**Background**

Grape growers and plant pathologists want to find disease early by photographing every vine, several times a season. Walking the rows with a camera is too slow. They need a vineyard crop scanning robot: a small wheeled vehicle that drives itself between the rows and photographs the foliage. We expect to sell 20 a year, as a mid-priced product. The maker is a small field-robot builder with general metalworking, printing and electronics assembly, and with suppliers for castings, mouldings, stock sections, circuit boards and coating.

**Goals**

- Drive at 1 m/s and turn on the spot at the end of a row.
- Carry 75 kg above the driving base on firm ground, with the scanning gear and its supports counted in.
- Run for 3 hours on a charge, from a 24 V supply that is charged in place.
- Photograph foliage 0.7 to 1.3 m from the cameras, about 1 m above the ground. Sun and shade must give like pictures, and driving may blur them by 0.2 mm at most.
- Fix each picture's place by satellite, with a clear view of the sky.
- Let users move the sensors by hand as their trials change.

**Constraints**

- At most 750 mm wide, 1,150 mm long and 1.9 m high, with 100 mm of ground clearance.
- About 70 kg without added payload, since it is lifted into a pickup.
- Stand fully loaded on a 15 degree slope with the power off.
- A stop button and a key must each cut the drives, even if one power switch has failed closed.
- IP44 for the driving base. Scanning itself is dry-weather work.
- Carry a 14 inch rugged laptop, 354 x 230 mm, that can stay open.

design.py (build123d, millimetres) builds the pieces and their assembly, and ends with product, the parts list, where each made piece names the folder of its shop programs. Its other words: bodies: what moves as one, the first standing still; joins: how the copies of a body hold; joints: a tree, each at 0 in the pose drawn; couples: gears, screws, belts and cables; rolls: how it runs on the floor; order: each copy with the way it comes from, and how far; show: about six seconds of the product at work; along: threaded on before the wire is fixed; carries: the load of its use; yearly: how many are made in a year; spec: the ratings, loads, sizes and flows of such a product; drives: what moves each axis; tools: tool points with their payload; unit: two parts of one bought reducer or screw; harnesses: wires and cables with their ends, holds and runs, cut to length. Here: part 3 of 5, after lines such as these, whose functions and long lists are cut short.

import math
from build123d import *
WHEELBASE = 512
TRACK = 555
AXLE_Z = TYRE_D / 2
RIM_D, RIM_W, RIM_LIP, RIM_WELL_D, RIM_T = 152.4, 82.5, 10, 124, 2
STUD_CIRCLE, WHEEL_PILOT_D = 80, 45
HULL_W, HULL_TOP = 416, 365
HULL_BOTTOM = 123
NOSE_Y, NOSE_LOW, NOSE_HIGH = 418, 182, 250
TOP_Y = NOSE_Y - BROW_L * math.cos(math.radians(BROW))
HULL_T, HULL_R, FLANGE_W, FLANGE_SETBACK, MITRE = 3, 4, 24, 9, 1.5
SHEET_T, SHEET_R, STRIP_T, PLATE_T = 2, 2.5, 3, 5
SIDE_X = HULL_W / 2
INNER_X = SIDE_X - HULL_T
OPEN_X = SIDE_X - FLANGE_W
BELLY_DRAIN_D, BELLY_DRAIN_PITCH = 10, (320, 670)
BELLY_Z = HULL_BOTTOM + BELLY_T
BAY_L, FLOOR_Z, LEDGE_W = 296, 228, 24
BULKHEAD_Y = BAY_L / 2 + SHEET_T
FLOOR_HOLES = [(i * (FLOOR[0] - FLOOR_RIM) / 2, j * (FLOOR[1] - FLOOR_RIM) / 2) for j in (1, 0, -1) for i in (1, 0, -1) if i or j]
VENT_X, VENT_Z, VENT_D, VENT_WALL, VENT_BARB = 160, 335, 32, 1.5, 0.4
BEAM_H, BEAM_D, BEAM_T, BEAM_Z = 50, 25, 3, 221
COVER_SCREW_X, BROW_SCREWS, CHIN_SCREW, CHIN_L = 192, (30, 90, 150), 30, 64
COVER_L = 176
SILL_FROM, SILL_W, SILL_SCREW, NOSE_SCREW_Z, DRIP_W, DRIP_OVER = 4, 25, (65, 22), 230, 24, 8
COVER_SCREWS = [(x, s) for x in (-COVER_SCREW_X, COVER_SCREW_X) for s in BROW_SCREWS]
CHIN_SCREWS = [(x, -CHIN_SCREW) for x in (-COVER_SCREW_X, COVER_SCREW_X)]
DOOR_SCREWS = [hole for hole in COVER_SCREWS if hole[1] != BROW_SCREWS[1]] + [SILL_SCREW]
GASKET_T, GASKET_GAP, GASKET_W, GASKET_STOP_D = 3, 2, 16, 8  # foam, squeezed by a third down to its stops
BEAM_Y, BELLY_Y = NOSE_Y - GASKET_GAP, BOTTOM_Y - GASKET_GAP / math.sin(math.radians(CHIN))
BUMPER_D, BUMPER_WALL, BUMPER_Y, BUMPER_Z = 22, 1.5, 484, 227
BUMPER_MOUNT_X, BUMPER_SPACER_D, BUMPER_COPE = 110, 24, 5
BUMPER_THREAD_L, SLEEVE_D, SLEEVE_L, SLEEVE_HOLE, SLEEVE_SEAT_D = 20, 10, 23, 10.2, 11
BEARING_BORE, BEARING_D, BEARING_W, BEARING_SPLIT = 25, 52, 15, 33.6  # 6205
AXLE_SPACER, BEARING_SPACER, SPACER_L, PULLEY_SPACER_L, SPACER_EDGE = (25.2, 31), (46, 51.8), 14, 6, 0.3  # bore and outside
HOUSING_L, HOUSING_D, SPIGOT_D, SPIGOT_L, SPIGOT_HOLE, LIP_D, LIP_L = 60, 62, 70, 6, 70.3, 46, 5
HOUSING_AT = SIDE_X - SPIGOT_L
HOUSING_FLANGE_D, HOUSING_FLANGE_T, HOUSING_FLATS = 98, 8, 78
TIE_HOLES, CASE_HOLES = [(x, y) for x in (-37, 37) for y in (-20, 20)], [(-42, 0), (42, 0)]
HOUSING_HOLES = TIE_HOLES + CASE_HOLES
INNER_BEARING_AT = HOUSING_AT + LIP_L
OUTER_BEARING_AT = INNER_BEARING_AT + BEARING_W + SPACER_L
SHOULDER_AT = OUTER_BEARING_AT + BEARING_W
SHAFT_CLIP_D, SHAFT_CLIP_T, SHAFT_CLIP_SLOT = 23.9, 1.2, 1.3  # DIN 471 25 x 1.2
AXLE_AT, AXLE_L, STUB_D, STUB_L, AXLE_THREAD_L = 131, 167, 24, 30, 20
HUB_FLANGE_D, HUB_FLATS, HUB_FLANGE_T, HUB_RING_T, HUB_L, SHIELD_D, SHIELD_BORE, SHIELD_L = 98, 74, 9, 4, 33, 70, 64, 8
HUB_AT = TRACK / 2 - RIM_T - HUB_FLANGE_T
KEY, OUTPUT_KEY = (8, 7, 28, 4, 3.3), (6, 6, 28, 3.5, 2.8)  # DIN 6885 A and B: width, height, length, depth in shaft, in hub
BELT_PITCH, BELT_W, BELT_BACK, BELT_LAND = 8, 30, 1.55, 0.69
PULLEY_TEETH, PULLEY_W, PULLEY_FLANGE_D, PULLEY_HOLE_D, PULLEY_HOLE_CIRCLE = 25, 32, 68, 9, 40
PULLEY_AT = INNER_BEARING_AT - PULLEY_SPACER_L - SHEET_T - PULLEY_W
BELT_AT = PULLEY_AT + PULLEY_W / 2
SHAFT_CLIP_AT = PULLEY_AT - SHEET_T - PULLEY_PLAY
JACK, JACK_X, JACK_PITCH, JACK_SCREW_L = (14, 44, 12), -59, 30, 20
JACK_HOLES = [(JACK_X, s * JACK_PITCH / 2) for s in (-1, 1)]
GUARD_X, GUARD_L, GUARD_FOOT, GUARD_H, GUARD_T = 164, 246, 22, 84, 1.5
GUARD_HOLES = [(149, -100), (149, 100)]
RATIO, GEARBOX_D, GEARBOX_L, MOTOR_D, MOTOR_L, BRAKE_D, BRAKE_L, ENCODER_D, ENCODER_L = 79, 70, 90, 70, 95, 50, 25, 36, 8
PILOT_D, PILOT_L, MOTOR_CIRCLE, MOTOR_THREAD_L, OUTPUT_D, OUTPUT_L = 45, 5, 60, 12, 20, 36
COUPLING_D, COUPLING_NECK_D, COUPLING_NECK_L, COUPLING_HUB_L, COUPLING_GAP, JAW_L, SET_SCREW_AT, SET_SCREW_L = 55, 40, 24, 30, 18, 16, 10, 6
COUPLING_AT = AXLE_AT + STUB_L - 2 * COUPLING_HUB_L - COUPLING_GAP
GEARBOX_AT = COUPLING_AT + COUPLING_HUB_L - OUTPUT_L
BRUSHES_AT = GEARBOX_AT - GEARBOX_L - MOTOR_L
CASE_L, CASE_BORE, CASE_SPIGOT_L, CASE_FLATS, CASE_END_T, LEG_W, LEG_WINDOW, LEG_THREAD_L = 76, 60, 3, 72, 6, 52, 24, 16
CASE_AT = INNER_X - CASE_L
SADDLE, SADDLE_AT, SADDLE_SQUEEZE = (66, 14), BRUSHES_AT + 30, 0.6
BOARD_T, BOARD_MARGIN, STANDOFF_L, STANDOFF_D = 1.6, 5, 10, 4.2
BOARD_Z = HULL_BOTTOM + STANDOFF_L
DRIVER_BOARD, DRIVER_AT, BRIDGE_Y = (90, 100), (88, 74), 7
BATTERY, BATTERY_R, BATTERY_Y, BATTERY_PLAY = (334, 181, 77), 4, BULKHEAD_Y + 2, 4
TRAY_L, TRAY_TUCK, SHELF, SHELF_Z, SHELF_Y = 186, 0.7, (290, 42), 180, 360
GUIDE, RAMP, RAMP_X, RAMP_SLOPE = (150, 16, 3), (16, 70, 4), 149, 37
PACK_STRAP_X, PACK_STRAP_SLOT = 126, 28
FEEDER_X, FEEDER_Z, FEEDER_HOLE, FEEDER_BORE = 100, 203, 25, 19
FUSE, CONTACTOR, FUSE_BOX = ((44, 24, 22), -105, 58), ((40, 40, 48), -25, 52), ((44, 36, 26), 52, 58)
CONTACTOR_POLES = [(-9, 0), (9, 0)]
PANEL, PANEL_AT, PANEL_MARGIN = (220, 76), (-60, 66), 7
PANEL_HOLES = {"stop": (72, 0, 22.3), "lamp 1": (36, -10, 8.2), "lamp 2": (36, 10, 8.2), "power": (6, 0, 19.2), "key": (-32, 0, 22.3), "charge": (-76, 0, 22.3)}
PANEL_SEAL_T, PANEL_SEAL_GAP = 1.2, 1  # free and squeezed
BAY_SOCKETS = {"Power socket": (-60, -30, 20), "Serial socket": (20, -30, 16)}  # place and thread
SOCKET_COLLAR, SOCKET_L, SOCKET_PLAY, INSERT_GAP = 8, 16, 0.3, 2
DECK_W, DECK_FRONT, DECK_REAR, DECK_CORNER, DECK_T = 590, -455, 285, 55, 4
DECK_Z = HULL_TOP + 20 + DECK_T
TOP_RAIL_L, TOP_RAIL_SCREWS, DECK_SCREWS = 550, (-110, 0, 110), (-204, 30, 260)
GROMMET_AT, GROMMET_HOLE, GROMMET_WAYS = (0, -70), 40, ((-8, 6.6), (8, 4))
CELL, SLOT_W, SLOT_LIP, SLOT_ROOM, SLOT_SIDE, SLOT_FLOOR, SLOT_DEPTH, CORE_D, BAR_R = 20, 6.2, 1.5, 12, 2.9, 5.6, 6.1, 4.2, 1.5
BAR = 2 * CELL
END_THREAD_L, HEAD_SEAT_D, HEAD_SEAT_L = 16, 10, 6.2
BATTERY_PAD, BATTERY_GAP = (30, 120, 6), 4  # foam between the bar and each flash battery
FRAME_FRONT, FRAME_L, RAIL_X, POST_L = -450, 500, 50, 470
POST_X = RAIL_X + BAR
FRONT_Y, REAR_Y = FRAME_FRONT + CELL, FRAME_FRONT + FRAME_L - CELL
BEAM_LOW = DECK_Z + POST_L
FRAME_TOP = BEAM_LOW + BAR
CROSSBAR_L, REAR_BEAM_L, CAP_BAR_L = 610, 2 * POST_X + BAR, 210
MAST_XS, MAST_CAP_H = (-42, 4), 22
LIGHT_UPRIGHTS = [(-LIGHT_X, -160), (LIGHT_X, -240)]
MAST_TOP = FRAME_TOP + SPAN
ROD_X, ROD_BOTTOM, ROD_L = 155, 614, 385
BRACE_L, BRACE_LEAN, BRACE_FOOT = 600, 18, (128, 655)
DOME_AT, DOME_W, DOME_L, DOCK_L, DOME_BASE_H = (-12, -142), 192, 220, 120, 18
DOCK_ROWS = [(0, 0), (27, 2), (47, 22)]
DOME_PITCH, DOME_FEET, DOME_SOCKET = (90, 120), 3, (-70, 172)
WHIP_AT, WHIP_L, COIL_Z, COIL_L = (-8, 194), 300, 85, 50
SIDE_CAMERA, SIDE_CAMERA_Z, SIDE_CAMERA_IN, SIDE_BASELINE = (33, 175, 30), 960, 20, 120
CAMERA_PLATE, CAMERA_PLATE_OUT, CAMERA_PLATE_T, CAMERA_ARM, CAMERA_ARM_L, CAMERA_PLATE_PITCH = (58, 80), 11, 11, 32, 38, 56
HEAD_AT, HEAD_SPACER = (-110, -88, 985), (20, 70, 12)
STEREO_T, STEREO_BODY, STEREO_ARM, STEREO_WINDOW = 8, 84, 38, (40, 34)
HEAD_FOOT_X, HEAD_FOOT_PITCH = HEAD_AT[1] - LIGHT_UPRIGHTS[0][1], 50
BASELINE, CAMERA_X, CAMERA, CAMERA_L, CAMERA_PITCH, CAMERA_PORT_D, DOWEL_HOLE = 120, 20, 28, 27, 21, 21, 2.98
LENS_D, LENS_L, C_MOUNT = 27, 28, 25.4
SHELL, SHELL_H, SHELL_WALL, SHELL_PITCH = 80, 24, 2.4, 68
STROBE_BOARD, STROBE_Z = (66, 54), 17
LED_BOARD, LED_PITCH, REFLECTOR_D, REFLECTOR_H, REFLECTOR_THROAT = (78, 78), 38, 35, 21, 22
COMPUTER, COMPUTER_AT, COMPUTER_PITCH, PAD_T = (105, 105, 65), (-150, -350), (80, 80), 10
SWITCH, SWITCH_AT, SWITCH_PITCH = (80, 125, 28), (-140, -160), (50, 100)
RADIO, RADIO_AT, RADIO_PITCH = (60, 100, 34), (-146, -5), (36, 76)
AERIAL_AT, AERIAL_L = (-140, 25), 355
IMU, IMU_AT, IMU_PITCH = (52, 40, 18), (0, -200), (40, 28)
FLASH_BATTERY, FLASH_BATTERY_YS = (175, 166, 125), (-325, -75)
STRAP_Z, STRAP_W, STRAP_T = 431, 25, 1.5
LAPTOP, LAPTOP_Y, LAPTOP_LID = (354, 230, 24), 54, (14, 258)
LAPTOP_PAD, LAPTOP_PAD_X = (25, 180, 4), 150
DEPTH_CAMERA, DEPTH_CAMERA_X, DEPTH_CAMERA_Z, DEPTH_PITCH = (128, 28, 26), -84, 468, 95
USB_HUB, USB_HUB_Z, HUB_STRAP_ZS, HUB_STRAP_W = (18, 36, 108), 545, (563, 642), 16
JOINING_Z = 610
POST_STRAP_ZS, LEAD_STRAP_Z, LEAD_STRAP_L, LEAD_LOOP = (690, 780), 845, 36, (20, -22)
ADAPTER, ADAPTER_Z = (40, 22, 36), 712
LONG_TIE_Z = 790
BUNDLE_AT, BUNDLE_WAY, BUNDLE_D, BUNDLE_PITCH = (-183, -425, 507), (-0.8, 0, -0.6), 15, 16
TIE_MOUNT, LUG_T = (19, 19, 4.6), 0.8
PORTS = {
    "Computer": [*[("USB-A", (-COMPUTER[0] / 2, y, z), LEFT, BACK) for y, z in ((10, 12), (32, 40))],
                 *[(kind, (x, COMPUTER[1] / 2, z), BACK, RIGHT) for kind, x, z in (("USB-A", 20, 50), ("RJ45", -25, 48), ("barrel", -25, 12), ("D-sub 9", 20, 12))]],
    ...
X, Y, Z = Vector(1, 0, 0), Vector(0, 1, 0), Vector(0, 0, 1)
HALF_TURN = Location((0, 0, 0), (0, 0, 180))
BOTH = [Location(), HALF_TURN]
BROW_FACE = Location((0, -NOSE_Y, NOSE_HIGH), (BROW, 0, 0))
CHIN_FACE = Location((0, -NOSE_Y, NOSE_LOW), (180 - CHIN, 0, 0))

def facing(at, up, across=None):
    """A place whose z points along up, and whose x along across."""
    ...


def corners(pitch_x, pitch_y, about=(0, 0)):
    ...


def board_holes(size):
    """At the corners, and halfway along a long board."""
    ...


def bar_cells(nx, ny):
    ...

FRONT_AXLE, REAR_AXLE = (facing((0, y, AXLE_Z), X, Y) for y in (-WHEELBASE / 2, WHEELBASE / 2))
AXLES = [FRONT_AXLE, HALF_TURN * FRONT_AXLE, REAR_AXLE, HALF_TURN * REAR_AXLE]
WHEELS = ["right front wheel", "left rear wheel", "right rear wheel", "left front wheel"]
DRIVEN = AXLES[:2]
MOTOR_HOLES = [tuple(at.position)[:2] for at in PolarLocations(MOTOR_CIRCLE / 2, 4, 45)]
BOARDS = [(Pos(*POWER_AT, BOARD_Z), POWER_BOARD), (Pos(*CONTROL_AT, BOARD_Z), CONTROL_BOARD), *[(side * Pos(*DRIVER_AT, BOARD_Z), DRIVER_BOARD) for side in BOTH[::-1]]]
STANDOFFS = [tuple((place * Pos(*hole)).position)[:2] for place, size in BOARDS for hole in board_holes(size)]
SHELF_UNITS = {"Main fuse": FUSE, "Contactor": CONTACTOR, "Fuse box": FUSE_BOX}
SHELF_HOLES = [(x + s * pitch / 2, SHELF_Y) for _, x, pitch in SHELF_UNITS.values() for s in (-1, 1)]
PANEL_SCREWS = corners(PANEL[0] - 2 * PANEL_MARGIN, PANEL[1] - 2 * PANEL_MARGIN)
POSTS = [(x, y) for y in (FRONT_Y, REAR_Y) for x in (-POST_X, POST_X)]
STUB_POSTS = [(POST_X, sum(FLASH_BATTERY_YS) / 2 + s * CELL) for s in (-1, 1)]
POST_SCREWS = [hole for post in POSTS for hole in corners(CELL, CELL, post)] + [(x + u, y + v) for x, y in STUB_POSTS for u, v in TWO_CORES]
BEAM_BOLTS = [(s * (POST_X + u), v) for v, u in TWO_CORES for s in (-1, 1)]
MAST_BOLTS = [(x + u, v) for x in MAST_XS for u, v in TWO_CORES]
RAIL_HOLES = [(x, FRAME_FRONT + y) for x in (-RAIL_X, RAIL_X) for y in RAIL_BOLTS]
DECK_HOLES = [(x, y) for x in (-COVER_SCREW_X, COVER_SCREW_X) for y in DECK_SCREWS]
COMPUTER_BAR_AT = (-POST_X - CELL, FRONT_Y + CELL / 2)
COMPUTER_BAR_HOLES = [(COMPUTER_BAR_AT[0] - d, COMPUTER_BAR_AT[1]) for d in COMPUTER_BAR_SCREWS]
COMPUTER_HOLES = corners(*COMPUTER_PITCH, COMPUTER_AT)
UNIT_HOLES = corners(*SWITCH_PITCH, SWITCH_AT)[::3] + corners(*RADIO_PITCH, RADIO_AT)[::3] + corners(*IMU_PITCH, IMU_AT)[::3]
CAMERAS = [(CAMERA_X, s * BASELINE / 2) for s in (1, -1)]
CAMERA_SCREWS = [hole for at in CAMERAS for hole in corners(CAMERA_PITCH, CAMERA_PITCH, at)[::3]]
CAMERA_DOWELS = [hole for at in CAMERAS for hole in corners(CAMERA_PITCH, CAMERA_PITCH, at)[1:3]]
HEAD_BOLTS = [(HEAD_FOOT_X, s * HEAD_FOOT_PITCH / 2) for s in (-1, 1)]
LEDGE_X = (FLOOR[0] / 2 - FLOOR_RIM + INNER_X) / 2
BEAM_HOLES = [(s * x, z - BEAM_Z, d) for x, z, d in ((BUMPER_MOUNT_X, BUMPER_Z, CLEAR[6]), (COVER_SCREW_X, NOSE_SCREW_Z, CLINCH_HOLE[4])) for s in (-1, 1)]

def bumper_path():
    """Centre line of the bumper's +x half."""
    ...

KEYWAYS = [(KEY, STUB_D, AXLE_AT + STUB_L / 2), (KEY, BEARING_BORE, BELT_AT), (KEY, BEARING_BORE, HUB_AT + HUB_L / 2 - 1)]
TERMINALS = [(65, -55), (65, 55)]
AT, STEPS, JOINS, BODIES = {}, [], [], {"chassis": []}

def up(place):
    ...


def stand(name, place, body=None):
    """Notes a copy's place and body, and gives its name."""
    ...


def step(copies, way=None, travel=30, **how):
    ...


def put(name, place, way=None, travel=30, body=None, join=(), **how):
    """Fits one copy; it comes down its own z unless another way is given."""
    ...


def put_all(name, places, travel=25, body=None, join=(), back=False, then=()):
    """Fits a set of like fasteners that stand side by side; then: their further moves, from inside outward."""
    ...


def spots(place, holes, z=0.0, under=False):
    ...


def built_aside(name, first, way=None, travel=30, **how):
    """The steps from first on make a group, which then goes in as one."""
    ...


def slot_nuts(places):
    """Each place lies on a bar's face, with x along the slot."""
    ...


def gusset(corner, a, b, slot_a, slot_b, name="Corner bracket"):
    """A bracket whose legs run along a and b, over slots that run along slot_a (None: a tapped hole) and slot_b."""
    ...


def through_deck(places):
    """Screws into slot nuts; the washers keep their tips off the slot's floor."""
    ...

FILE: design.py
def seal(name, place, screws, on, way=None, travel=30):
    """A self-adhesive gasket, and the stops in its holes."""
    put(name, place, way, travel, join=("glue", on))
    put_all("Gasket stop", spots(place, screws), travel)


def through_panel(place, d, name, moving=None, body=None):
    """A switch, lamp or socket on its sealing washer, with its nut behind the sheet."""
    put(f"Panel seal M{d}", place * Pos(0, 0, -PANEL_SEAL_GAP))
    step([stand(name, place)] + ([stand(moving, place, body)] if moving else []), up(place), 40)
    put(f"Panel nut M{d}", place * Pos(0, 0, -PANEL_SEAL_GAP - SHEET_T) * Rot(180, 0, 0))


def tie_mount(name, on, at, off, along, **way_in):
    """A stick-on anchor for a cable tie."""
    MOUNTS[name] = put("Tie mount", facing(at, off, along), join=("glue", on), **way_in), Vector(at) + off * TIE_MOUNT[2], off, along


HERE, MOUNTS = Location(), {}

# Hull: its nuts are pressed in, then it is TIG welded in a jig and coated
put("Belly plate", Pos(0, 0, HULL_BOTTOM))
put_all("Standoff", spots(HERE, STANDOFFS, HULL_BOTTOM), 10, join=("press", "Belly plate-1"), back=True)


def hull_side(side, out):
    first = len(STEPS)
    pressed = ("press", put("Side plate", side * Pos(SIDE_X, 0, 0)))
    put_all("Clinch nut M6", spots(side * REAR_AXLE, JACK_HOLES, INNER_X, True), 40, join=pressed)
    for end, x in zip(BOTH, (COVER_SCREW_X, -COVER_SCREW_X)):
        for face, used in ((BROW_FACE, BROW_SCREWS if side is end else BROW_SCREWS[::2]), (CHIN_FACE, [-CHIN_SCREW])):
            put_all("Clinch nut M4", spots(side * end * face, [(x, s) for s in used], -GASKET_GAP - HULL_T, True), 5, join=pressed, then=[out * -40])
    built_aside(f"hull side {len(AT['Side plate'])}", first, out, 60)


hull_side(BOTH[0], X)
for end in BOTH:
    first = len(STEPS)
    wall = put("Bulkhead", end * Pos(0, BULKHEAD_Y, 0))
    put_all("Clinch nut M4", spots(end, FLOOR_HOLES[:3], FLOOR_Z - SHEET_T, True), join=("press", wall))
    built_aside(f"bulkhead {len(AT['Bulkhead'])}", first, -X, 2 * SIDE_X)
    first, beam = len(STEPS), end * facing((0, -BEAM_Y, BEAM_Z), Y, -X)
    pressed = ("press", put("Nose beam", beam))
    if end is HALF_TURN:
        put_all("Clinch nut M4", spots(beam, [hole[:2] for hole in BEAM_HOLES[2:]], BEAM_T), join=pressed)
    built_aside(f"nose beam {len(AT['Nose beam'])}", first, -X, 2 * SIDE_X)
    first = len(STEPS)
    pressed = ("press", put("Sill", end * BROW_FACE * Pos(0, SILL_FROM + SILL_W / 2, -GASKET_GAP - HULL_T)))
    if end is HALF_TURN:
        put_all("Clinch nut M4", spots(end * BROW_FACE, [SILL_SCREW], -GASKET_GAP - HULL_T, True), join=pressed)
    built_aside(f"sill {len(AT['Sill'])}", first, up(end * BROW_FACE))
    first = len(STEPS)
    pressed = ("press", put("Floor ledge", end * Pos(LEDGE_X, 0, FLOOR_Z - SHEET_T)))
    put_all("Clinch nut M4", spots(end, FLOOR_HOLES[3:4], FLOOR_Z - SHEET_T, True), join=pressed)
    built_aside(f"ledge {len(AT['Floor ledge'])}", first, path=[list(Plane(end).x_dir * -40), [0, 0, 160]])
put("Front tie", Pos(0, -WHEELBASE / 2, FLOOR_Z - SHEET_T), -X, 2 * SIDE_X)
first = len(STEPS)
put("Battery tray", Pos(0, BULKHEAD_Y, FLOOR_Z - SHEET_T))
put_all("Clinch nut M4", spots(HERE, SHELF_HOLES, SHELF_Z - SHEET_T, True), join=("press", "Battery tray-1"))
built_aside("battery tray", first, -X, 2 * SIDE_X)
JOINS.append(["Battery tray-1", "Bulkhead-1", "weld"])
SLOPE = Location((0, BULKHEAD_Y + TRAY_L - SHEET_R, FLOOR_Z - SHEET_T - SHEET_R), (RAMP_SLOPE, 0, 0))
for s in (-1, 1):
    put("Battery guide", facing((s * (BATTERY[0] / 2 + BATTERY_PLAY), BATTERY_Y + BATTERY[1] / 2, FLOOR_Z + GUIDE[1] / 2), X * s, Y), path=[[0, 0, 60], [0, 260, 0]], join=("weld", "Battery tray-1"))
    put("Battery ramp", SLOPE * Pos(s * RAMP_X, SHEET_R + SHEET_T + RAMP[1] / 2, -RAMP[2] / 2), up(SLOPE), join=("weld", "Battery tray-1", "Sill-2"))
hull_side(BOTH[1], -X)
for k, end in enumerate(BOTH, 1):
    put("Drip strip", end * Pos(0, TOP_Y + DRIP_OVER - DRIP_W / 2, HULL_TOP), join=("weld", f"Bulkhead-{k}"))
    JOINS += [[f"{name}-{n + 1}", f"Side plate-{k}", "weld"] for name in ("Belly plate", "Bulkhead", "Nose beam", "Sill", "Front tie", "Battery tray") for n in range(len(AT[name]))]
    JOINS += [[f"Floor ledge-{k}", other, "weld"] for other in (f"Side plate-{k}", "Bulkhead-1", "Bulkhead-2")]
put_all("Drain plug", spots(HERE, corners(*BELLY_DRAIN_PITCH), HULL_BOTTOM), 10, join=("snap", "Belly plate-1"), back=True)
for k, end in enumerate(BOTH, 1):
    put("Vent plug", end * facing((VENT_X, BAY_L / 2, VENT_Z), Y, X), travel=15, join=("snap", f"Bulkhead-{k}"))
for name, x, y in (("feeders 1", FEEDER_X, 275), ("feeders 2", FEEDER_X, 190), ("panel 1", 40, 275), ("panel 2", 40, 190)):
    tie_mount(name, "Battery tray-1", (x, y, FLOOR_Z - SHEET_T), -Z, -Y, path=[[0, 0, -15], [0, -y, 0], [0, 0, 200]])
tie_mount("beam", "Nose beam-2", (50, BEAM_Y - BEAM_T, BEAM_Z - 6), -Y, X, path=[[0, -40, 0], [0, 0, 200]])
tie_mount("panel loop", "Belly plate-1", (85, 335, BELLY_Z), Z, -X, path=[[0, 0, 20], [0, -335, 0], [0, 0, 250]])
put("Feeder grommet", facing((FEEDER_X, BULKHEAD_Y + TRAY_L, FEEDER_Z), Y), path=[[0, 20, 0], [0, 0, 200]])
BUMPER_MOUNTS = [[end * facing((s * BUMPER_MOUNT_X, -BEAM_Y, BUMPER_Z), -Y, X) for s in (-1, 1)] for end in BOTH]
for mounts in BUMPER_MOUNTS:
    put_all("Bumper spacer", mounts)
    put_all("Screw M6x20", [mount * Pos(0, 0, -BEAM_T) * Rot(180, 0, 0) for mount in mounts], 45, then=[Z * 200])


def from_bay(axle, along):
    """The way in through the bay, and at last along an axle from inside."""
    return [list(up(axle) * -along), [0, 0, 12], [0, -axle.position.Y, 0], [0, 0, 260]]


def set_screw(hub, bore, key, wheel):
    """In a coupling hub, on its key."""
    put("Set screw", hub * facing((bore / 2 - key[3] + key[1] + SET_SCREW_L, 0, SET_SCREW_AT), X), body=wheel)


# Axle cartridges
KEYS, SHAFTS = [[axle * facing((d / 2 - size[3], 0, at), X, Z) for size, d, at in KEYWAYS] for axle in AXLES], []
FLANGE_X = SIDE_X + HOUSING_FLANGE_T
for axle, wheel, keys in zip(AXLES, WHEELS, KEYS):
    first, out = len(STEPS), up(axle)
    housing, rings = put("Bearing housing", axle * Pos(0, 0, HOUSING_AT)), []
    for at in (INNER_BEARING_AT, OUTER_BEARING_AT):
        rings.append((stand("Bearing inner ring", axle * Pos(0, 0, at), wheel), stand("Bearing outer ring", axle * Pos(0, 0, at))))
        step(list(rings[-1]), out, 60)
        if at == INNER_BEARING_AT:
            put("Axle spacer", axle * Pos(0, 0, at + BEARING_W), travel=50, body=wheel)
            put("Bearing spacer", axle * Pos(0, 0, at + BEARING_W), travel=50)
    put("Bore circlip", axle * Pos(0, 0, SHOULDER_AT), join=("snap", housing))
    put("Shaft seal", axle * Pos(0, 0, HOUSING_AT + HOUSING_L - 1) * Rot(180, 0, 0), out, join=("press", housing))
    SHAFTS.append(put("Driven axle" if wheel in WHEELS[:2] else "Belted axle", axle * Pos(0, 0, AXLE_AT), travel=140, body=wheel))
    JOINS.extend([inner, SHAFTS[-1], "press"] for inner, _ in rings)
    put("Pulley spacer", axle * Pos(0, 0, INNER_BEARING_AT - PULLEY_SPACER_L), -out, 85, wheel)
    put("Pulley flange", axle * Pos(0, 0, PULLEY_AT + PULLEY_W), -out, 80, wheel)
    put("Key 8x7", keys[1], body=wheel)
    put("Pulley", axle * Pos(0, 0, PULLEY_AT), -out, 80, wheel)
    built_aside(wheel + " cartridge", first, out, 100)
    if wheel in WHEELS[2:]:
        put("Nut plate", axle * Pos(0, 0, INNER_X - PLATE_T), path=from_bay(axle, 55))
        put_all("Cap screw M6x16", spots(axle, HOUSING_HOLES, FLANGE_X))

# Belts: each slides slack onto its open pulleys, the inner flanges shut it in, and the jack screw draws it tight from outside
for axle in DRIVEN:
    put("Belt", axle * Pos(0, 0, BELT_AT - BELT_W / 2), in_place="threaded")  # it comes in folded, through the bay
for axle, wheel, shaft in zip(AXLES, WHEELS, SHAFTS):
    put("Pulley flange", axle * Pos(0, 0, PULLEY_AT - SHEET_T), body=wheel, path=from_bay(axle, 45))
    put("Shaft circlip", axle * Pos(0, 0, SHAFT_CLIP_AT - SHAFT_CLIP_T), body=wheel, join=("snap", shaft), path=from_bay(axle, 45))
for axle in AXLES[2:]:
    put("Tensioner block", axle * Pos(JACK_X, 0, SIDE_X))
    put_all("Screw M6x20", spots(axle, JACK_HOLES, SIDE_X + JACK[2]))
    put("Jack screw", axle * facing((-HOUSING_FLANGE_D / 2 - JACK_SCREW_L, 0, SIDE_X + JACK[2] / 2), -X))

# Gearmotors: spigots centre the case on the housing, the bell on the case and the gearbox on the bell, and four long screws tie them
for axle, wheel, keys in zip(DRIVEN, WHEELS, KEYS):
    face, coupling = axle * Pos(0, 0, GEARBOX_AT), axle * Pos(0, 0, COUPLING_AT)
    hub, motor = coupling * Pos(0, 0, 2 * COUPLING_HUB_L + COUPLING_GAP) * Rot(180, 0, 0), face * Pos(0, 0, -GEARBOX_L)
    put("Key 8x7", keys[0], body=wheel, path=[list(up(keys[0]) * 20), *from_bay(axle, 20)])
    put("Axle coupling hub", hub, body=wheel, path=from_bay(axle, 40))
    set_screw(hub, STUB_D, KEY, wheel)
    put("Coupling spider", coupling * Pos(0, 0, COUPLING_HUB_L), body=wheel, path=from_bay(axle, 25))
    put("Pulley case", axle * Pos(0, 0, CASE_AT), path=from_bay(axle, 100))
    put_all("Cap screw M6x25", spots(axle, CASE_HOLES, FLANGE_X))
    put("Motor saddle", axle * Pos(0, BELLY_Z - AXLE_Z, SADDLE_AT), path=from_bay(axle, 0)[1:], join=("glue", "Belly plate-1"))
    first = len(STEPS)
    step([stand("Gearbox", face), stand("Gearbox output", face, wheel), stand("Motor stator", motor), stand("Motor armature", motor, wheel.split()[0] + " armature"),
          stand("Brake", motor * Pos(0, 0, -MOTOR_L)), stand("Encoder", motor * Pos(0, 0, -MOTOR_L - BRAKE_L))], Z)
    put("Motor bell", face, travel=50)
    put_all("Cap screw M5x16", spots(face, MOTOR_HOLES, CASE_END_T), 70)
    put("Motor coupling hub", coupling, travel=60, body=wheel)
    set_screw(coupling, OUTPUT_D, OUTPUT_KEY, wheel)
    built_aside(wheel.split()[0] + " gearmotor", first, path=from_bay(axle, JAW_L + 1))
    put_all("Cap screw M6x100", spots(axle, TIE_HOLES, FLANGE_X), 105)

# Guards
for side, name, s in zip(BOTH, ("right", "left"), (1, -1)):
    first = len(STEPS)
    guard = put("Belt guard", side * Pos(GUARD_X, 0, BELLY_Z))
    put_all("Clinch nut M4", spots(side, GUARD_HOLES, BELLY_Z + GUARD_T), 5, join=("press", guard))
    built_aside(name + " guard", first, path=[[0, 0, 8], [-s * 30, 0, 0], [0, 0, 250]])
    put_all("Screw M4x8", spots(side, GUARD_HOLES, HULL_BOTTOM, True))

# Boards; fuses and contactor, which the battery door lays open; bay floor and battery
tie_mount("right encoder", "Belly plate-1", (-50, -165, BELLY_Z), Z, X, path=[[0, 0, 10], [0, 80, 0], [0, 0, 250]])
tie_mount("left encoder", "Belt guard-1", (GUARD_X - GUARD_T, 80, 185), -X, -Y, path=[[-20, 0, 0], [0, 0, 200]])
for place, _ in BOARDS[2:]:
    put("Gap pad", place * Pos(0, BRIDGE_Y, BELLY_Z - BOARD_Z), travel=250, join=("glue", "Belly plate-1"))
for name, (place, size) in zip(("Power board", "Controller board", "Driver board", "Driver board"), BOARDS):
    put(name, place, travel=250)
    put_all("Screw M3x6", spots(place, board_holes(size), BOARD_T))
for name, (_, x, _) in SHELF_UNITS.items():
    put(name, Pos(x, SHELF_Y, SHELF_Z), travel=160)
put_all("Screw M4x8", spots(HERE, SHELF_HOLES, SHELF_Z + SHEET_T))
put_all("Screw M5x8", spots(AT["Contactor"][0], CONTACTOR_POLES, CONTACTOR[0][2] + LUG_T))
IN_HULL = {"after": STEPS[-1]["put"][-1]}
seal("Floor gasket", Pos(0, 0, FLOOR_Z), FLOOR_HOLES, "Bulkhead-1", travel=160)
first, LID_Z = len(STEPS), FLOOR_Z + GASKET_GAP
put("Bay floor", Pos(0, 0, LID_Z))
SOCKETS = [Pos(x, y, LID_Z + SHEET_T + PANEL_SEAL_GAP) for x, y, _ in BAY_SOCKETS.values()]
for (name, (_, _, d)), place in zip(BAY_SOCKETS.items(), SOCKETS):
    through_panel(place, d, name)
built_aside("bay floor", first, Z, 160)
put_all("Screw M4x10", spots(HERE, FLOOR_HOLES, LID_Z + SHEET_T))
put("Traction battery", Pos(0, BATTERY_Y + BATTERY[1] / 2, FLOOR_Z), path=[[0, 60, 45], [0, 220, 0]])
for x in (-PACK_STRAP_X, PACK_STRAP_X):
    put("Pack strap", facing((x - STRAP_W / 2, BATTERY_Y, FLOOR_Z), X, Y), in_place="wound", join=("tie", "Traction battery-1", "Battery tray-1"))

# Top rails, covers, rear panel and bumpers
for side in BOTH:
    first, seats = len(STEPS), [side * facing((COVER_SCREW_X, y, HULL_TOP), -Z, Y) for y in TOP_RAIL_SCREWS]
    put("Top rail", side * facing((COVER_SCREW_X, -TOP_RAIL_L / 2, HULL_TOP + CELL / 2), Y, X))
    slot_nuts(seats)
    built_aside(f"top rail {len(AT['Top rail'])}", first, Z)
    put_all("Screw M5x8", [seat * Pos(0, 0, HULL_T) for seat in seats], 10, then=[Plane(side).x_dir * -60, Z * 100])
for name, end, way, screws in zip(("Front cover", "Rear cover"), BOTH, (-Y, Y), (COVER_SCREWS, DOOR_SCREWS)):
    seal("Cover gasket", end * BROW_FACE * Pos(0, 0, -GASKET_GAP), screws, "Side plate-1", way)
    seal("Chin gasket", end * CHIN_FACE * Pos(0, 0, -GASKET_GAP), CHIN_SCREWS, "Belly plate-1", way)
    for s in (-1, 1):
        nose = end * facing((s * (OPEN_X + SIDE_X) / 2, -BEAM_Y, (NOSE_LOW + NOSE_HIGH) / 2), -Y, X * s)
        put("Nose gasket", nose, join=("glue", f"Nose beam-{BOTH.index(end) + 1}"))
    if end is HALF_TURN:
        put_all("Gasket stop", [facing((x, BEAM_Y, NOSE_SCREW_Z), Y) for x in (-COVER_SCREW_X, COVER_SCREW_X)])
    put(name, end * Pos(0, -NOSE_Y, NOSE_LOW), way, 150)
    put_all("Screw M4x10", spots(end * CHIN_FACE, CHIN_SCREWS, SHEET_T))
put_all("Screw M4x10", spots(BROW_FACE, COVER_SCREWS, SHEET_T))
put_all("Screw M4x10", [facing((x, NOSE_Y + SHEET_T, NOSE_SCREW_Z), Y) for x in (-COVER_SCREW_X, COVER_SCREW_X)])
first, DOOR = len(STEPS), HALF_TURN * BROW_FACE
put("Battery door", DOOR)
put_all("Clinch nut M4", spots(DOOR * Pos(*PANEL_AT), PANEL_SCREWS, 0, True), 5, join=("press", "Battery door-1"))
seal("Panel gasket", DOOR * Pos(*PANEL_AT, SHEET_T), PANEL_SCREWS, "Battery door-1")
PANEL_FACE = DOOR * Pos(*PANEL_AT, 2 * SHEET_T + GASKET_GAP)
put("Control panel", PANEL_FACE * Pos(0, 0, -SHEET_T))
put_all("Screw M4x10", spots(PANEL_FACE, PANEL_SCREWS))
CONTROLS = {name: PANEL_FACE * Pos(x, y, PANEL_SEAL_GAP) for name, (x, y, _) in PANEL_HOLES.items()}
for name, d, fixed, moving in (("stop", 22, "Stop body", "Stop head"), ("key", 22, "Key switch body", "Key lock"), ("power", 19, "Power switch body", "Power button")):
    through_panel(CONTROLS[name], d, fixed, moving, name)
    if name != "power":
        put(name.title() + " contacts", CONTROLS[name], -up(DOOR))
for name in ("lamp 1", "lamp 2"):
    through_panel(CONTROLS[name], 8, "Status lamp")
through_panel(CONTROLS["charge"], 22, "Charge socket")
put("Charge cap", CONTROLS["charge"] * Pos(0, 0, SOCKET_COLLAR), join=("press", "Charge socket-1"))
tie_mount("door", "Battery door-1", (DOOR * Pos(65, 50)).position, -up(DOOR), -X)
built_aside("battery door", first, path=[[0, 10, 0], list(up(DOOR) * 70)], turn={"at": list((DOOR * Pos(0, COVER_L)).position), "axis": [1, 0, 0], "angle": 6})
put_all("Thumb screw", spots(DOOR, DOOR_SCREWS, SHEET_T))
TIP = bumper_path().edges().sort_by(Axis.X)[-1]
for end, way, mounts in zip(BOTH, (-Y, Y), BUMPER_MOUNTS):
    first, tube = len(STEPS), end * Pos(0, -BUMPER_Y, BUMPER_Z)
    bumper = put("Bumper", tube)
    put_all("Bumper sleeve", [mount * Pos(0, 0, BUMPER_Y - BEAM_Y - SLEEVE_L / 2) for mount in mounts], join=("weld", bumper))
    built_aside(f"bumper {len(AT['Bumper'])}", first, way, 50)
    put_all("Screw M6x35", [mount * Pos(0, 0, BUMPER_Y - BEAM_Y + SLEEVE_L / 2) for mount in mounts], 40)
    for flip in (HERE, Rot(0, 180, 0)):
        put("Tube plug", tube * flip * facing(TIP @ 1, TIP % 1), travel=15, join=("press", bumper))

# Hubs and wheels: all treads point the same way
for axle, wheel, keys in zip(AXLES, WHEELS, KEYS):
    put("Key 8x7", keys[2], body=wheel)
    put("Wheel hub", axle * Pos(0, 0, HUB_AT), travel=45, body=wheel)
    put("Hub washer", axle * Pos(0, 0, HUB_AT + HUB_L), body=wheel)
    put("Bolt M10x20", axle * Pos(0, 0, HUB_AT + HUB_L + 3), body=wheel)
    middle = axle * Pos(0, 0, TRACK / 2)
    step([stand("Rim", middle, wheel), stand("Tyre", facing(middle.position, -X, Y), wheel)], up(axle), 120)
    put_all("Bolt M8x16", [middle * Pos(0, 0, RIM_T) * at for at in PolarLocations(STUD_CIRCLE / 2, 4, 45)], body=wheel)

# The frame is squared on the deck, off the robot
slot_nuts([facing((x, y, DECK_Z - DECK_T), Z, Y) for x, y in DECK_HOLES])
deck_first, UNDER_DECK = len(STEPS), DECK_Z - DECK_T
put("Deck", Pos(0, 0, UNDER_DECK))
put("Grommet", Pos(*GROMMET_AT, DECK_Z))
for x in (-RAIL_X, RAIL_X):
    put("Foot rail", facing((x, FRAME_FRONT, DECK_Z + CELL), Y, X), Z)
put_all("Screw M5x55", spots(HERE, RAIL_HOLES, DECK_Z + BAR), 60)
put_all("Lock nut M5", spots(HERE, RAIL_HOLES, UNDER_DECK, True))
for at in POSTS:
    put("Post", Pos(*at, DECK_Z), travel=50)
for at in STUB_POSTS:
    put("Stub post", Pos(*at, DECK_Z), travel=130)
put_all("Screw M5x16", spots(HERE, POST_SCREWS, UNDER_DECK, True))
for y in (FRONT_Y - CELL / 2, REAR_Y + CELL / 2):
    gusset((CELL - POST_X, y, DECK_Z + BAR), X, Z, Y, Z)
first = len(STEPS)
put("Computer bar", facing((*COMPUTER_BAR_AT, DECK_Z + CELL / 2), -X, Y))
slot_nuts([facing((x, y, DECK_Z), -Z, X) for x, y in COMPUTER_BAR_HOLES])
built_aside("computer bar", first, Z)
through_deck(spots(HERE, COMPUTER_BAR_HOLES, UNDER_DECK, True))
BATTERY_TOP, ENDS = DECK_Z + FLASH_BATTERY[2], ((FRONT_Y + CELL, Y), (REAR_Y - CELL, -Y))
put("Crossbar", facing((-CROSSBAR_L / 2, FRONT_Y, BEAM_LOW + CELL), X, Y), Z)
put("Cap bar", facing((-CAP_BAR_L / 2, FRONT_Y - CELL / 2, FRAME_TOP + CELL / 2), X, Y), Z)
put_all("Cap screw M5x65", spots(Pos(0, FRONT_Y), BEAM_BOLTS[:2], FRAME_TOP + CELL - HEAD_SEAT_L), 75)
put_all("Screw M5x45", spots(Pos(0, FRONT_Y), BEAM_BOLTS[2:], FRAME_TOP - HEAD_SEAT_L), 55)
put("Rear beam", facing((-REAR_BEAM_L / 2, REAR_Y, BEAM_LOW + CELL), X, Y), Z)
put_all("Screw M5x45", spots(Pos(0, REAR_Y), BEAM_BOLTS, FRAME_TOP - HEAD_SEAT_L), 55)
put_all("Mast upright", [Pos(x, REAR_Y, FRAME_TOP) for x in MAST_XS])
put_all("Screw M5x45", spots(Pos(0, REAR_Y), MAST_BOLTS, BEAM_LOW + HEAD_SEAT_L, True), 55)
for s, (x, y) in zip((-1, 1), LIGHT_UPRIGHTS):
    put("Light bar", facing((x, FRONT_Y + CELL, FRAME_TOP - CELL / 2), Y, X), X * s, 50)
    for end, way in ENDS:
        gusset((s * POST_X, end, FRAME_TOP - CELL / 2), X * s, way, X, Y)
    put("Light bar", Pos(x, y, FRAME_TOP))
    for way in (-1, 1):
        gusset((x, y + way * CELL / 2, FRAME_TOP), Y * way, Z, Y, Z)
    put("Camera rod", Pos(s * ROD_X, FRAME_FRONT - CELL / 2, ROD_BOTTOM), -Y)
    for z, way in ((FRAME_TOP, Z), (BEAM_LOW, -Z)):
        gusset((s * ROD_X, FRAME_FRONT, z), Y, way, X, Z)
LEANING = Plane(Location((BRACE_FOOT[0], REAR_Y - 1.5 * CELL, BRACE_FOOT[1]), (0, -BRACE_LEAN, 0)))
put("Brace", LEANING.location, path=[[0, -30, 0], list(LEANING.z_dir * 750)])
for slot_x, s in ((MAST_XS[0] - CELL / 2, -1), (MAST_XS[1] + CELL / 2, 1), (POST_X + CELL / 2, -1)):
    side = LEANING.x_dir * s
    along = (slot_x - (LEANING.origin + side * CELL).X) / LEANING.z_dir.X
    gusset(LEANING.origin + LEANING.z_dir * along + (side + Y) * CELL / 2, side, -Y, Z, LEANING.z_dir)
put("Computer pad", Pos(*COMPUTER_AT, DECK_Z))
put("Computer", Pos(*COMPUTER_AT, DECK_Z + PAD_T))
put_all("Screw M4x20", spots(HERE, COMPUTER_HOLES, UNDER_DECK, True))
for name, at in (("Network switch", SWITCH_AT), ("Radio", RADIO_AT), ("Inertial unit", IMU_AT)):
    put(name, Pos(*at, DECK_Z), travel=60)
put_all("Screw M4x10", spots(HERE, UNIT_HOLES, UNDER_DECK, True))
put("Socket cap", AT["Network switch"][0] * Pos(PORTS["Network switch"][1][1]))
tie_mount("deck", "Deck-1", (0, -290, DECK_Z), Z, -Y, travel=60)
tie_mount("rail", "Foot rail-1", (-RAIL_X, -150, DECK_Z + BAR), Z, -Y)
built_aside("deck", deck_first, Z, 50)
through_deck(spots(HERE, DECK_HOLES, DECK_Z))

# Antennas
put_all("Mast cap", [Pos(x, REAR_Y, MAST_TOP - MAST_CAP_H) for x in MAST_XS])
put("Antenna plate", Pos(0, 0, MAST_TOP))
put_all("Screw M5x40", spots(Pos(0, REAR_Y), MAST_BOLTS, MAST_TOP + PLATE_T), 45)
for x, y in LIGHT_UPRIGHTS:
    gusset((x, y + CELL / 2, MAST_TOP), Y, -Z, None, Z, "Black corner bracket")
DOME = Pos(*DOME_AT, MAST_TOP + PLATE_T)
step([stand("Receiver base", DOME), *[stand(name, DOME * Pos(0, 0, DOME_BASE_H)) for name in ("Radome", "Dock cover")]], Z)
put_all("Screw M5x12", spots(HERE, corners(*DOME_PITCH, DOME_AT), MAST_TOP, True))
put("Whip aerial", DOME * Pos(*WHIP_AT, DOME_BASE_H + DOCK_ROWS[-1][0]))
put("Radio aerial", Pos(*AERIAL_AT, DECK_Z + RADIO[2]))

# Flash camera head
HEAD = facing(HEAD_AT, -X, -Y)
slot_nuts([at * Rot(0, 0, 90) for at in spots(HEAD, HEAD_BOLTS, -STEREO_T - HEAD_SPACER[2])])
put("Head spacer", HEAD * Pos(HEAD_FOOT_X, 0, -STEREO_T))
first = len(STEPS)
put("Flash shell", HEAD)
STROBE = HEAD * Pos(0, 0, STROBE_Z) * Rot(180, 0, 0)
put("Strobe board", STROBE)
put_all("Tapping screw", spots(STROBE, board_holes(STROBE_BOARD), BOARD_T))
put("Stereo bar", HEAD, X)
put("Heat spreader", HEAD * Pos(0, 0, SHELL_H))
LEDS = HEAD * Pos(0, 0, SHELL_H + STRIP_T)
put("LED board", LEDS)
put_all("Screw M3x35", spots(LEDS, board_holes(LED_BOARD), BOARD_T), 40)
for at in spots(LEDS, corners(LED_PITCH, LED_PITCH), BOARD_T):
    step([stand("Reflector", at), stand("Reflector lens", at * Pos(0, 0, REFLECTOR_H - 2))], -X)
    JOINS += [[STEPS[-1]["put"][0], "LED board-1", "glue"], [*STEPS[-1]["put"], "glue"]]  # the lens comes cemented in its holder
put_all("Dowel", spots(HEAD, CAMERA_DOWELS, -6), join=("press", "Stereo bar-1"))
for at in spots(HEAD, CAMERAS):
    put("Vision camera", at)
    step([stand("Lens", at * Pos(0, 0, CAMERA_L)), stand("Lens window", at * Pos(0, 0, CAMERA_L + LENS_L - 2))], -X)
    JOINS.append([*STEPS[-1]["put"], "glue"])  # the window comes cemented in
put_all("Screw M3x12", spots(HEAD, CAMERA_SCREWS, -STEREO_T, True))
built_aside("camera head", first, -X)
put_all("Screw M5x25", spots(HEAD, HEAD_BOLTS), 30)

# Side cameras, depth camera, and what hangs on the left front post
for s in (-1, 1):
    mount = facing((s * ROD_X, FRAME_FRONT - CELL, SIDE_CAMERA_Z), -Y, X * s)
    holes = [(0, y * CAMERA_PLATE_PITCH / 2) for y in (-1, 1)]
    slot_nuts([at * Rot(0, 0, 90) for at in spots(mount, holes)])
    put("Camera mount", mount)
    put_all("Screw M5x16", spots(mount, holes, CAMERA_PLATE_T))
    camera = put("Side camera", mount * Pos(-SIDE_CAMERA_IN, 0, CAMERA_ARM_L))
    put_all("Tripod screw", spots(mount, [(-SIDE_CAMERA_IN, 0)], 0, True), 50)
    put("Foil wrap", mount * Pos(-SIDE_CAMERA_IN, 0, CAMERA_ARM_L), travel=60, join=("glue", camera))
POST_FACE = facing((-POST_X, FRAME_FRONT, 0), -Y, X)
DEPTH = facing((DEPTH_CAMERA_X, FRAME_FRONT, DEPTH_CAMERA_Z), -Y, X)
holes = [(x, DEPTH_CAMERA_Z) for x, _ in bar_cells(2, 1)]
slot_nuts([at * Rot(0, 0, 90) for at in spots(POST_FACE, holes)])
put("Depth camera plate", DEPTH)
put_all("Sunk screw M5x10", spots(POST_FACE, holes, PLATE_T))
step([stand("Depth camera", DEPTH * Pos(0, 0, PLATE_T)), stand("Depth camera glass", DEPTH * Pos(0, 0, PLATE_T + DEPTH_CAMERA[2]))], -Y)
put_all("Screw M4x10", spots(DEPTH, [(-DEPTH_PITCH / 2, 0), (DEPTH_PITCH / 2, 0)], 0, True), 15, then=[Z * 40, Y * -120])
holes = corners(CELL, CELL, (0, JOINING_Z))
slot_nuts([at * Rot(0, 0, 90) for at in spots(POST_FACE, holes)])
put("Joining plate", POST_FACE * Pos(0, JOINING_Z))
put_all("Screw M5x8", spots(POST_FACE, holes, STRIP_T))
put("USB hub", Pos(-POST_X - CELL - USB_HUB[0] / 2, FRONT_Y, USB_HUB_Z), -Y, 50)
for z in HUB_STRAP_ZS:
    put("Hub strap", Pos(-POST_X, FRONT_Y, z - HUB_STRAP_W / 2), in_place="wound", join=("tie", "Post-1", "USB hub-1"))
ADAPTER_AT = Vector(CELL - POST_X, FRONT_Y - CELL / 2, ADAPTER_Z)
seat = facing(ADAPTER_AT - Z * 9, X, Z)
slot_nuts([seat])
put("Serial adapter", Pos(ADAPTER_AT), X)
put("Screw M5x8", seat * Pos(0, 0, STRIP_T))
put("Long tie", Pos(-POST_X, FRONT_Y, LONG_TIE_Z), in_place="tied", join=("tie", "Post-1"))

# Flash batteries and laptop
FLASH_X = POST_X - CELL + FLASH_BATTERY[0] / 2
batteries = [put("Flash battery", Pos(FLASH_X, y, DECK_Z), X, 200) for y in FLASH_BATTERY_YS]
first, bar_z = len(STEPS), BATTERY_TOP + BATTERY_GAP
put("Battery bar", facing((POST_X, FRONT_Y + CELL, bar_z + CELL / 2), Y, X))
for y in FLASH_BATTERY_YS:
    put("Battery pad", facing((POST_X, y, bar_z), -Z, X), join=("glue", "Battery bar-1"))
built_aside("battery bar", first, path=[[0, 0, 10], [60, 0, 0]])
for y, way in ENDS:
    angle = facing((POST_X, y, bar_z + CELL), Z, way)
    seats = [angle * facing(a * 1.5 * CELL + Y * x, b, a) for a, b in ((X, Z), (Z, X)) for x, _ in bar_cells(2, 1)]
    slot_nuts(seats)
    put("Angle bracket", angle, way + Z, 15)
    for pair in (seats[:2], seats[2:]):
        put_all("Screw M5x8", [seat * Pos(0, 0, STRIP_T) for seat in pair], 10)
put("Battery strap", Pos(0, 0, STRAP_Z), in_place="wound", join=("tie", "Post-2", "Post-4", *batteries))
POLES = [Vector(FLASH_X + u, y + v, BATTERY_TOP + 2) for y in FLASH_BATTERY_YS for u, v in TERMINALS]
for at in POLES:
    put("Screw M5x8", Pos(at + Z * LUG_T))
pads = [put("Laptop pad", Pos(x, LAPTOP_Y + LAPTOP[1] / 2, DECK_Z), join=("glue", "Deck-1")) for x in (-LAPTOP_PAD_X, LAPTOP_PAD_X)]
put("Laptop", Pos(0, LAPTOP_Y, DECK_Z + LAPTOP_PAD[2]), Y + Z, 250, join=("glue", *pads))


# ---------------------------------------------------------------- wiring
#
# Supplies
#   24 V, 70 A fuse   traction battery, main fuse, contactor and fuse box: 35 A rated, 84 A at both peaks   Battery lead, Contactor feed, Drive bus
#   24 V, 2 x 40 A    from the contactor through the fuse box to each driver board                          Feeders
#   24 V, 10 A        from ahead of the contactor to the power board and the charge socket                  Auxiliary feed, Feeders, Panel
#   24, 12 and 5 V    power board to the bay, by self-resetting fuses: switch; computer and receiver; hub   Outlets, Payload
#   5 V, 0.75 A       controller, encoders and the power lamp                                               Controller supply
#   25.6 V, 2 A       both flash batteries in series, to the strobe board and its 20 V bank                 Flash supply
# Loads and inputs
#   each motor, 16 A and 40 A at its peak: its driver board                                                 Motor lead, Driver control
#   each brake, 0.3 A to lift it: a transistor on its driver board                                          Brake lead, Driver control
#   each encoder: a counter of the controller                                                               Encoder lead
#   stop button and key, two contacts each: all in series they feed the contactor's coil, both bridges' gates and both brakes,
#     so either cuts the drives twice over and lets the brakes fall in; the controller reads the loop       Panel
#   strobe and shutters: fired by the computer over USB, and dead without it                                Strobe lead, Triggers
#   stereo pair: network switch; other cameras, inertial unit, receiver: USB
#   laptop: its own battery, and the radio


def plug(copy, port=0):
    """A harness end in a socket of a bought unit."""
    name, k = copy.rsplit("-", 1)
    kind, at, out, row = PORTS[name][port]
    return wire_end(copy, kind, AT[name][int(k) - 1] * facing(at, out, row), keyed="by label")


def wire_end(copy, kind, place, **more):
    mouth = Plane(place)
    return {"on": copy, "by": kind, "at": list(mouth.origin), "out": list(mouth.z_dir), "row": list(mouth.x_dir), **more}


def shelf_lead(name, x, y):
    """A lead from the top of a unit on the shelf."""
    return wire_end(f"{name}-1", "lead", AT[name][0] * Pos(x, y, SHELF_UNITS[name][0][2]))


def pole(k, way):
    return wire_end("Contactor-1", "ring M5", AT["Contactor"][0] * facing((*CONTACTOR_POLES[k], CONTACTOR[0][2]), way, Z))


def header(board, ref):
    return {"board": board, "ref": ref, "keyed": "by label"}


def anchored(name, bundle_d):
    copy, top, off, along = MOUNTS[name]
    return tie(copy, top + off * bundle_d / 2, along)


def tie(copy, at, along):
    return {"tie": copy, **fork(at, along)}


def fork(at, along):
    return {"at": list(at), "along": list(along)}


def link(name, a, b, way, wires=(), cable=None, holds=None, lay=None, **more):
    """A harness of one run from a to b; each wire joins like pins."""
    cores = {"cables": [{**cable, "from": "a", "to": "b"}]} if cable else {"wires": [[net, f"a.{pin}", f"b.{pin}", *rest] for pin, (net, *rest) in enumerate(wires, 1)]}
    return {"name": name, "ends": {"a": a, "b": b}, "holds": holds or {}, "runs": [{"via": ["a", *way, "b"], **(lay or {})}], **cores, **more}


POWER, CONTROLLER, STROBER = "Power board-1", "Controller board-1", "Strobe board-1"
BAY_OPEN, ON_FRAME = {"after": "@bay floor"}, {"after": "Bundle strap-1"}
USB, PATCH = {"kind": "black USB cable", "d": 4, "amps": 0.6}, {"kind": "yellow Cat6", "d": 5}
RAILS = [("OUT5", "AWG20 orange", 1), ("OUT12", "AWG20 yellow", 3), ("OUT24", "AWG20 red", 1)]
RETURN_PINS = {"hub": 2, "computer": 2, "switch": 3}  # the barrels' sleeves; an M12 A socket has plus on 1 and 0 V on 3, as in IEC 60947-5-2

FUSED = AT["Fuse box"][0] * facing((FUSE_BOX[0][0] / 2, 0, FUSE_BOX[0][2] - 10), X, Y)
SERIAL = [("TX", "white"), ("RX", "blue"), ("GND", "black")]  # pins 1 to 3, on both sides of the bay's socket

HARNESSES = [
    {"name": "Battery lead", **IN_HULL,
     "ends": {"battery": {**plug("Traction battery-1"), "after": "Pack strap-2"}, "fuse": shelf_lead("Main fuse", -15, 0), "box": shelf_lead("Fuse box", -15, 11)},
     "runs": [["battery", 115, [-95, 378, 252], [-120, 362, 235], "fuse"], ["battery", 150, [-48, 382, 238], [5, 386, 226], [32, 374, 228], "box"]],
     "wires": [["CELLS", "battery.2", "fuse.1", "AWG8 silicone red", 35], ["GND", "battery.1", "box.1", "AWG8 silicone black", 35]]},
    link("Contactor feed", shelf_lead("Main fuse", 15, -4), pole(0, -X), [62], [("BAT", "AWG8 silicone red", 32)], **IN_HULL),
    link("Drive bus", pole(1, X), shelf_lead("Fuse box", -15, -11), [58], [("VM", "AWG8 silicone red", 32)], **IN_HULL),
    link("Auxiliary feed", *[wire_end(f"{name}-1", "lead", AT[name][0] * facing((s * SHELF_UNITS[name][0][0] / 2, 7, 13), X * s, Y)) for name, s in (("Main fuse", 1), ("Fuse box", -1))],
         [125, [-25, 385, 190]], [("BAT", "AWG10 silicone red", 5)], **IN_HULL),
    {"name": "Feeders", **IN_HULL,
     "ends": {"box": wire_end("Fuse box-1", "lead", FUSED, pins={str(pin): list((FUSED * at).position) for pin, at in enumerate(GridLocations(7, 7, 3, 2), 1)}),
              "coil": wire_end("Contactor-1", "spade 4.8", AT["Contactor"][0] * Rot(0, 0, 45) * facing((CONTACTOR[0][0] / 2, 0, 28), X, Z), pitch=9),
              # The leads are threaded through the grommet, and then get their plugs in the open bay
              **{end: {**header(board, ref), "fitted_in_place": True}
                 for end, board, ref in (("right", "Driver board-1", "J1"), ("left", "Driver board-2", "J1"), ("inlet", POWER, "J1"), ("switch", POWER, "J2"))}},
     "holds": {"y1": fork((FEEDER_X, 330, FEEDER_Z), -Y), "t1": anchored("feeders 1", 14), "t2": anchored("feeders 2", 14), "y2": fork((30, 105, 200), (-0.4, -1, 0)), "y3": fork((22, 35, 190), (-0.2, -1, -0.2))},
     "runs": [["box", 47, "y1"], ["coil", 155, [35, 392, 208], [85, 380, 208], "y1"], ["y1", 58, "t1", 86, "t2", 120, "y2"], ["y2", 135, "inlet"], ["y2", 90, "switch"], ["y2", 73, "y3"],
              ["y3", 145, [45, -28, 165], "left"], ["y3", 160, [-30, 10, 180], [-70, 28, 170], "right"]],
     "wires": [*[wire for pin, end in ((1, "left"), (3, "right"))
                 for wire in (["GND", f"box.{pin}", f"{end}.1", "AWG10 silicone black", 16], ["VM", f"box.{pin + 1}", f"{end}.2", "AWG10 silicone red", 16])],
               ["GND", "box.5", "inlet.1", "AWG16 silicone black", 5], ["AUX", "box.6", "inlet.2", "AWG16 silicone red", 5],
               ["RUN", "switch.1", "coil.1", "AWG22 orange", 0.2], ["COIL", "switch.2", "coil.2", "AWG22 brown", 0.2]]},
    link("Controller supply", header(POWER, "J6"), header(CONTROLLER, "J1"), [115, [10, -12, 168]],
         [("LOGIC", "AWG24 red", 0.2), ("GND", "AWG24 black", 0.2), ("VSENSE", "AWG24 white"), ("RUN", "AWG24 orange", 0.7), ("CLOSE", "AWG24 blue")], **IN_HULL),
    link("Outlets", header(POWER, "J4"), wire_end("Power socket-1", "lead", SOCKETS[0] * facing((0, 0, -SOCKET_L), -Z, X)), [200, [-45, 52, 205], [-85, 10, 195]],
         RAILS + [("GND", "AWG20 black", amps) for *_, amps in RAILS], **IN_HULL),
    link("Serial outlet", header(CONTROLLER, "J6"), wire_end("Serial socket-1", "lead", SOCKETS[1] * facing((0, 0, -SOCKET_L), -Z, X)), [185, [70, -110, 190], [30, -70, 185]],
         [(net, "AWG24 " + colour) for net, colour in SERIAL], lay={"cover": "twisted"}, **IN_HULL),
    {"name": "Panel", **IN_HULL,
     "ends": {"board": header(POWER, "J5"), "charger": header(POWER, "J3"),
              **{name: wire_end(f"{name.title()} contacts-1", "ferrule", CONTROLS[name] * facing((0, -5, -39), -Y, X), pitch=28) for name in ("stop", "key")},
              "power": wire_end("Power switch body-1", "JST XH 2", CONTROLS["power"] * facing((0, 0, -30), -Z, X)),
              "charge": wire_end("Charge socket-1", "lead", CONTROLS["charge"] * facing((0, 0, -SOCKET_L), -Z, X), pitch=8),
              **{f"lamp{k}": wire_end(f"Status lamp-{k}", "JST PH 2", CONTROLS[f"lamp {k}"] * facing((0, 0, -20), -Z, X), keyed="by colour") for k in (1, 2)}},
     "holds": {"y1": fork((10, 380, 252), -X), "y2": fork((-42, 378, 266), (-1, 0, 0.4)), "door": anchored("door", 7), "beam": anchored("beam", 7), "loop": anchored("panel loop", 7),
               "t1": anchored("panel 1", 7), "t2": anchored("panel 2", 7), "y3": fork((-45, 128, 200), (-1, -0.4, -0.2))},
     "runs": [["stop", 45, "y2"], ["key", 110, [70, 384, 244], "y1"], ["power", 120, [62, 350, 236], [45, 378, 246], "y1"], ["charge", 175, [120, 352, 250], [85, 382, 250], "y1"],
              ["lamp1", 80, [38, 358, 245], "y1"], ["lamp2", 100, [36, 342, 258], [36, 372, 250], "y1"], ["y1", 56, "y2", 26, "door"],
              # The slack lies in the nose beam, and lets the door be laid aside; the tie on the door keeps its weight off the terminals
              {"via": ["door", 300, [-118, 374, 268], [-134, 382, 238], [-118, 396, 214], [-60, 405, 210], "beam", 220, [115, 390, 208], [135, 384, 170], [125, 345, 140], "loop", 140, [42, 322, 170], "t1", 86, "t2", 120, "y3"], "cover": "braid"},
              ["y3", 80, "board"], ["y3", 57, "charger"]],
     "wires": [["LOOP", "board.1", "stop.1", "AWG22 red", 0.9], ["LINK", "stop.2", "key.1", "AWG22 red", 0.9], ["RUN", "key.2", "board.6", "AWG22 orange", 0.9],
               ["ON", "board.2", "power.1", "AWG24 blue"], ["GND", "board.3", "power.2", "AWG26 black"], ["GND", "power.2", "lamp1.2", "AWG28 black"],
               ["GND", "lamp1.2", "lamp2.2", "AWG28 black"], ["LOGIC", "board.4", "lamp1.1", "AWG26 white", 0.02], ["READY", "board.5", "lamp2.1", "AWG26 green", 0.02],
               ["AUX", "charge.1", "charger.1", "AWG16 silicone red", 4], ["GND", "charge.2", "charger.2", "AWG16 silicone black", 4]]},
]
DRIVER_LINES = [("PWM1", "white", 0), ("ENABLE", "green", 0), ("GND", "black", 0), ("SENSE", "yellow", 0), ("PWM2", "blue", 0), ("RUN", "orange", 0.35), ("RELEASE", "brown", 0), ("MSENSE", "grey", 0)]
for k, (hand, side, control, encoder) in enumerate((
        ("Right", HERE, [130, [-5, -100, 175]], [145, [-125, -185, 152], "t", 150, [15, -135, 182]]),
        ("Left", HALF_TURN, [140, [58, 10, 180]], [170, [145, 160, 180], "t", 185, [125, -10, 195]])), 1):
    driver, n = f"Driver board-{k}", hand[0]
    brushes = Vector(BRUSHES_AT, -WHEELBASE / 2, AXLE_Z)
    HARNESSES += [
        link(f"{hand} motor lead", wire_end(f"Motor stator-{k}", "lead", side * facing(brushes + (12, MOTOR_D / 2, 0), Y, X), pitch=6), header(driver, "J2"),
             [165, list((side * Pos(-92, -135, 190)).position)], [("MA", "AWG12 silicone red", 16), ("MB", "AWG12 silicone black", 16)], **IN_HULL),
        link(f"{hand} brake lead", wire_end(f"Brake-{k}", "lead", side * facing(brushes + (-BRAKE_L / 2, BRAKE_D / 2, 0), Y, X)), header(driver, "J4"),
             [145, list((side * Pos(-120, -140, 178)).position)], [("RUN", "AWG24 orange", 0.3), ("BRAKE", "AWG24 brown", 0.3)], lay={"cover": "twisted"}, **IN_HULL),
        link(f"{hand} driver control", header(CONTROLLER, f"J{k + 1}"), header(driver, "J3"), control,
             [(f"{n}_{net}>{net}" if net in ("PWM1", "ENABLE", "SENSE", "PWM2") else net, "AWG26 " + colour, amps) for net, colour, amps in DRIVER_LINES], **IN_HULL),
        link(f"{hand} encoder lead", wire_end(f"Encoder-{k}", "lead", side * facing(brushes + (-BRAKE_L - ENCODER_L / 2, ENCODER_D / 2, 0), Y, X)), header(CONTROLLER, f"J{k + 3}"), encoder,
             cable={"kind": "4x0.14 screened cable", "cores": [["LOGIC", "1", "1", "red", 0.04], ["GND", "2", "2", "black", 0.04], [f"{n}_A", "3", "3", "white"], [f"{n}_B", "4", "4", "green"]]},
             holds={"t": anchored(f"{hand.lower()} encoder", 4.6)}, **IN_HULL),
    ]

put("Lead strap", Pos(POST_X, FRAME_FRONT, LEAD_STRAP_Z), in_place="wound", join=("glue", "Crossbar-1"))
STRAP = facing(BUNDLE_AT, BUNDLE_WAY, Y)
put("Bundle strap", STRAP, in_place="wound")
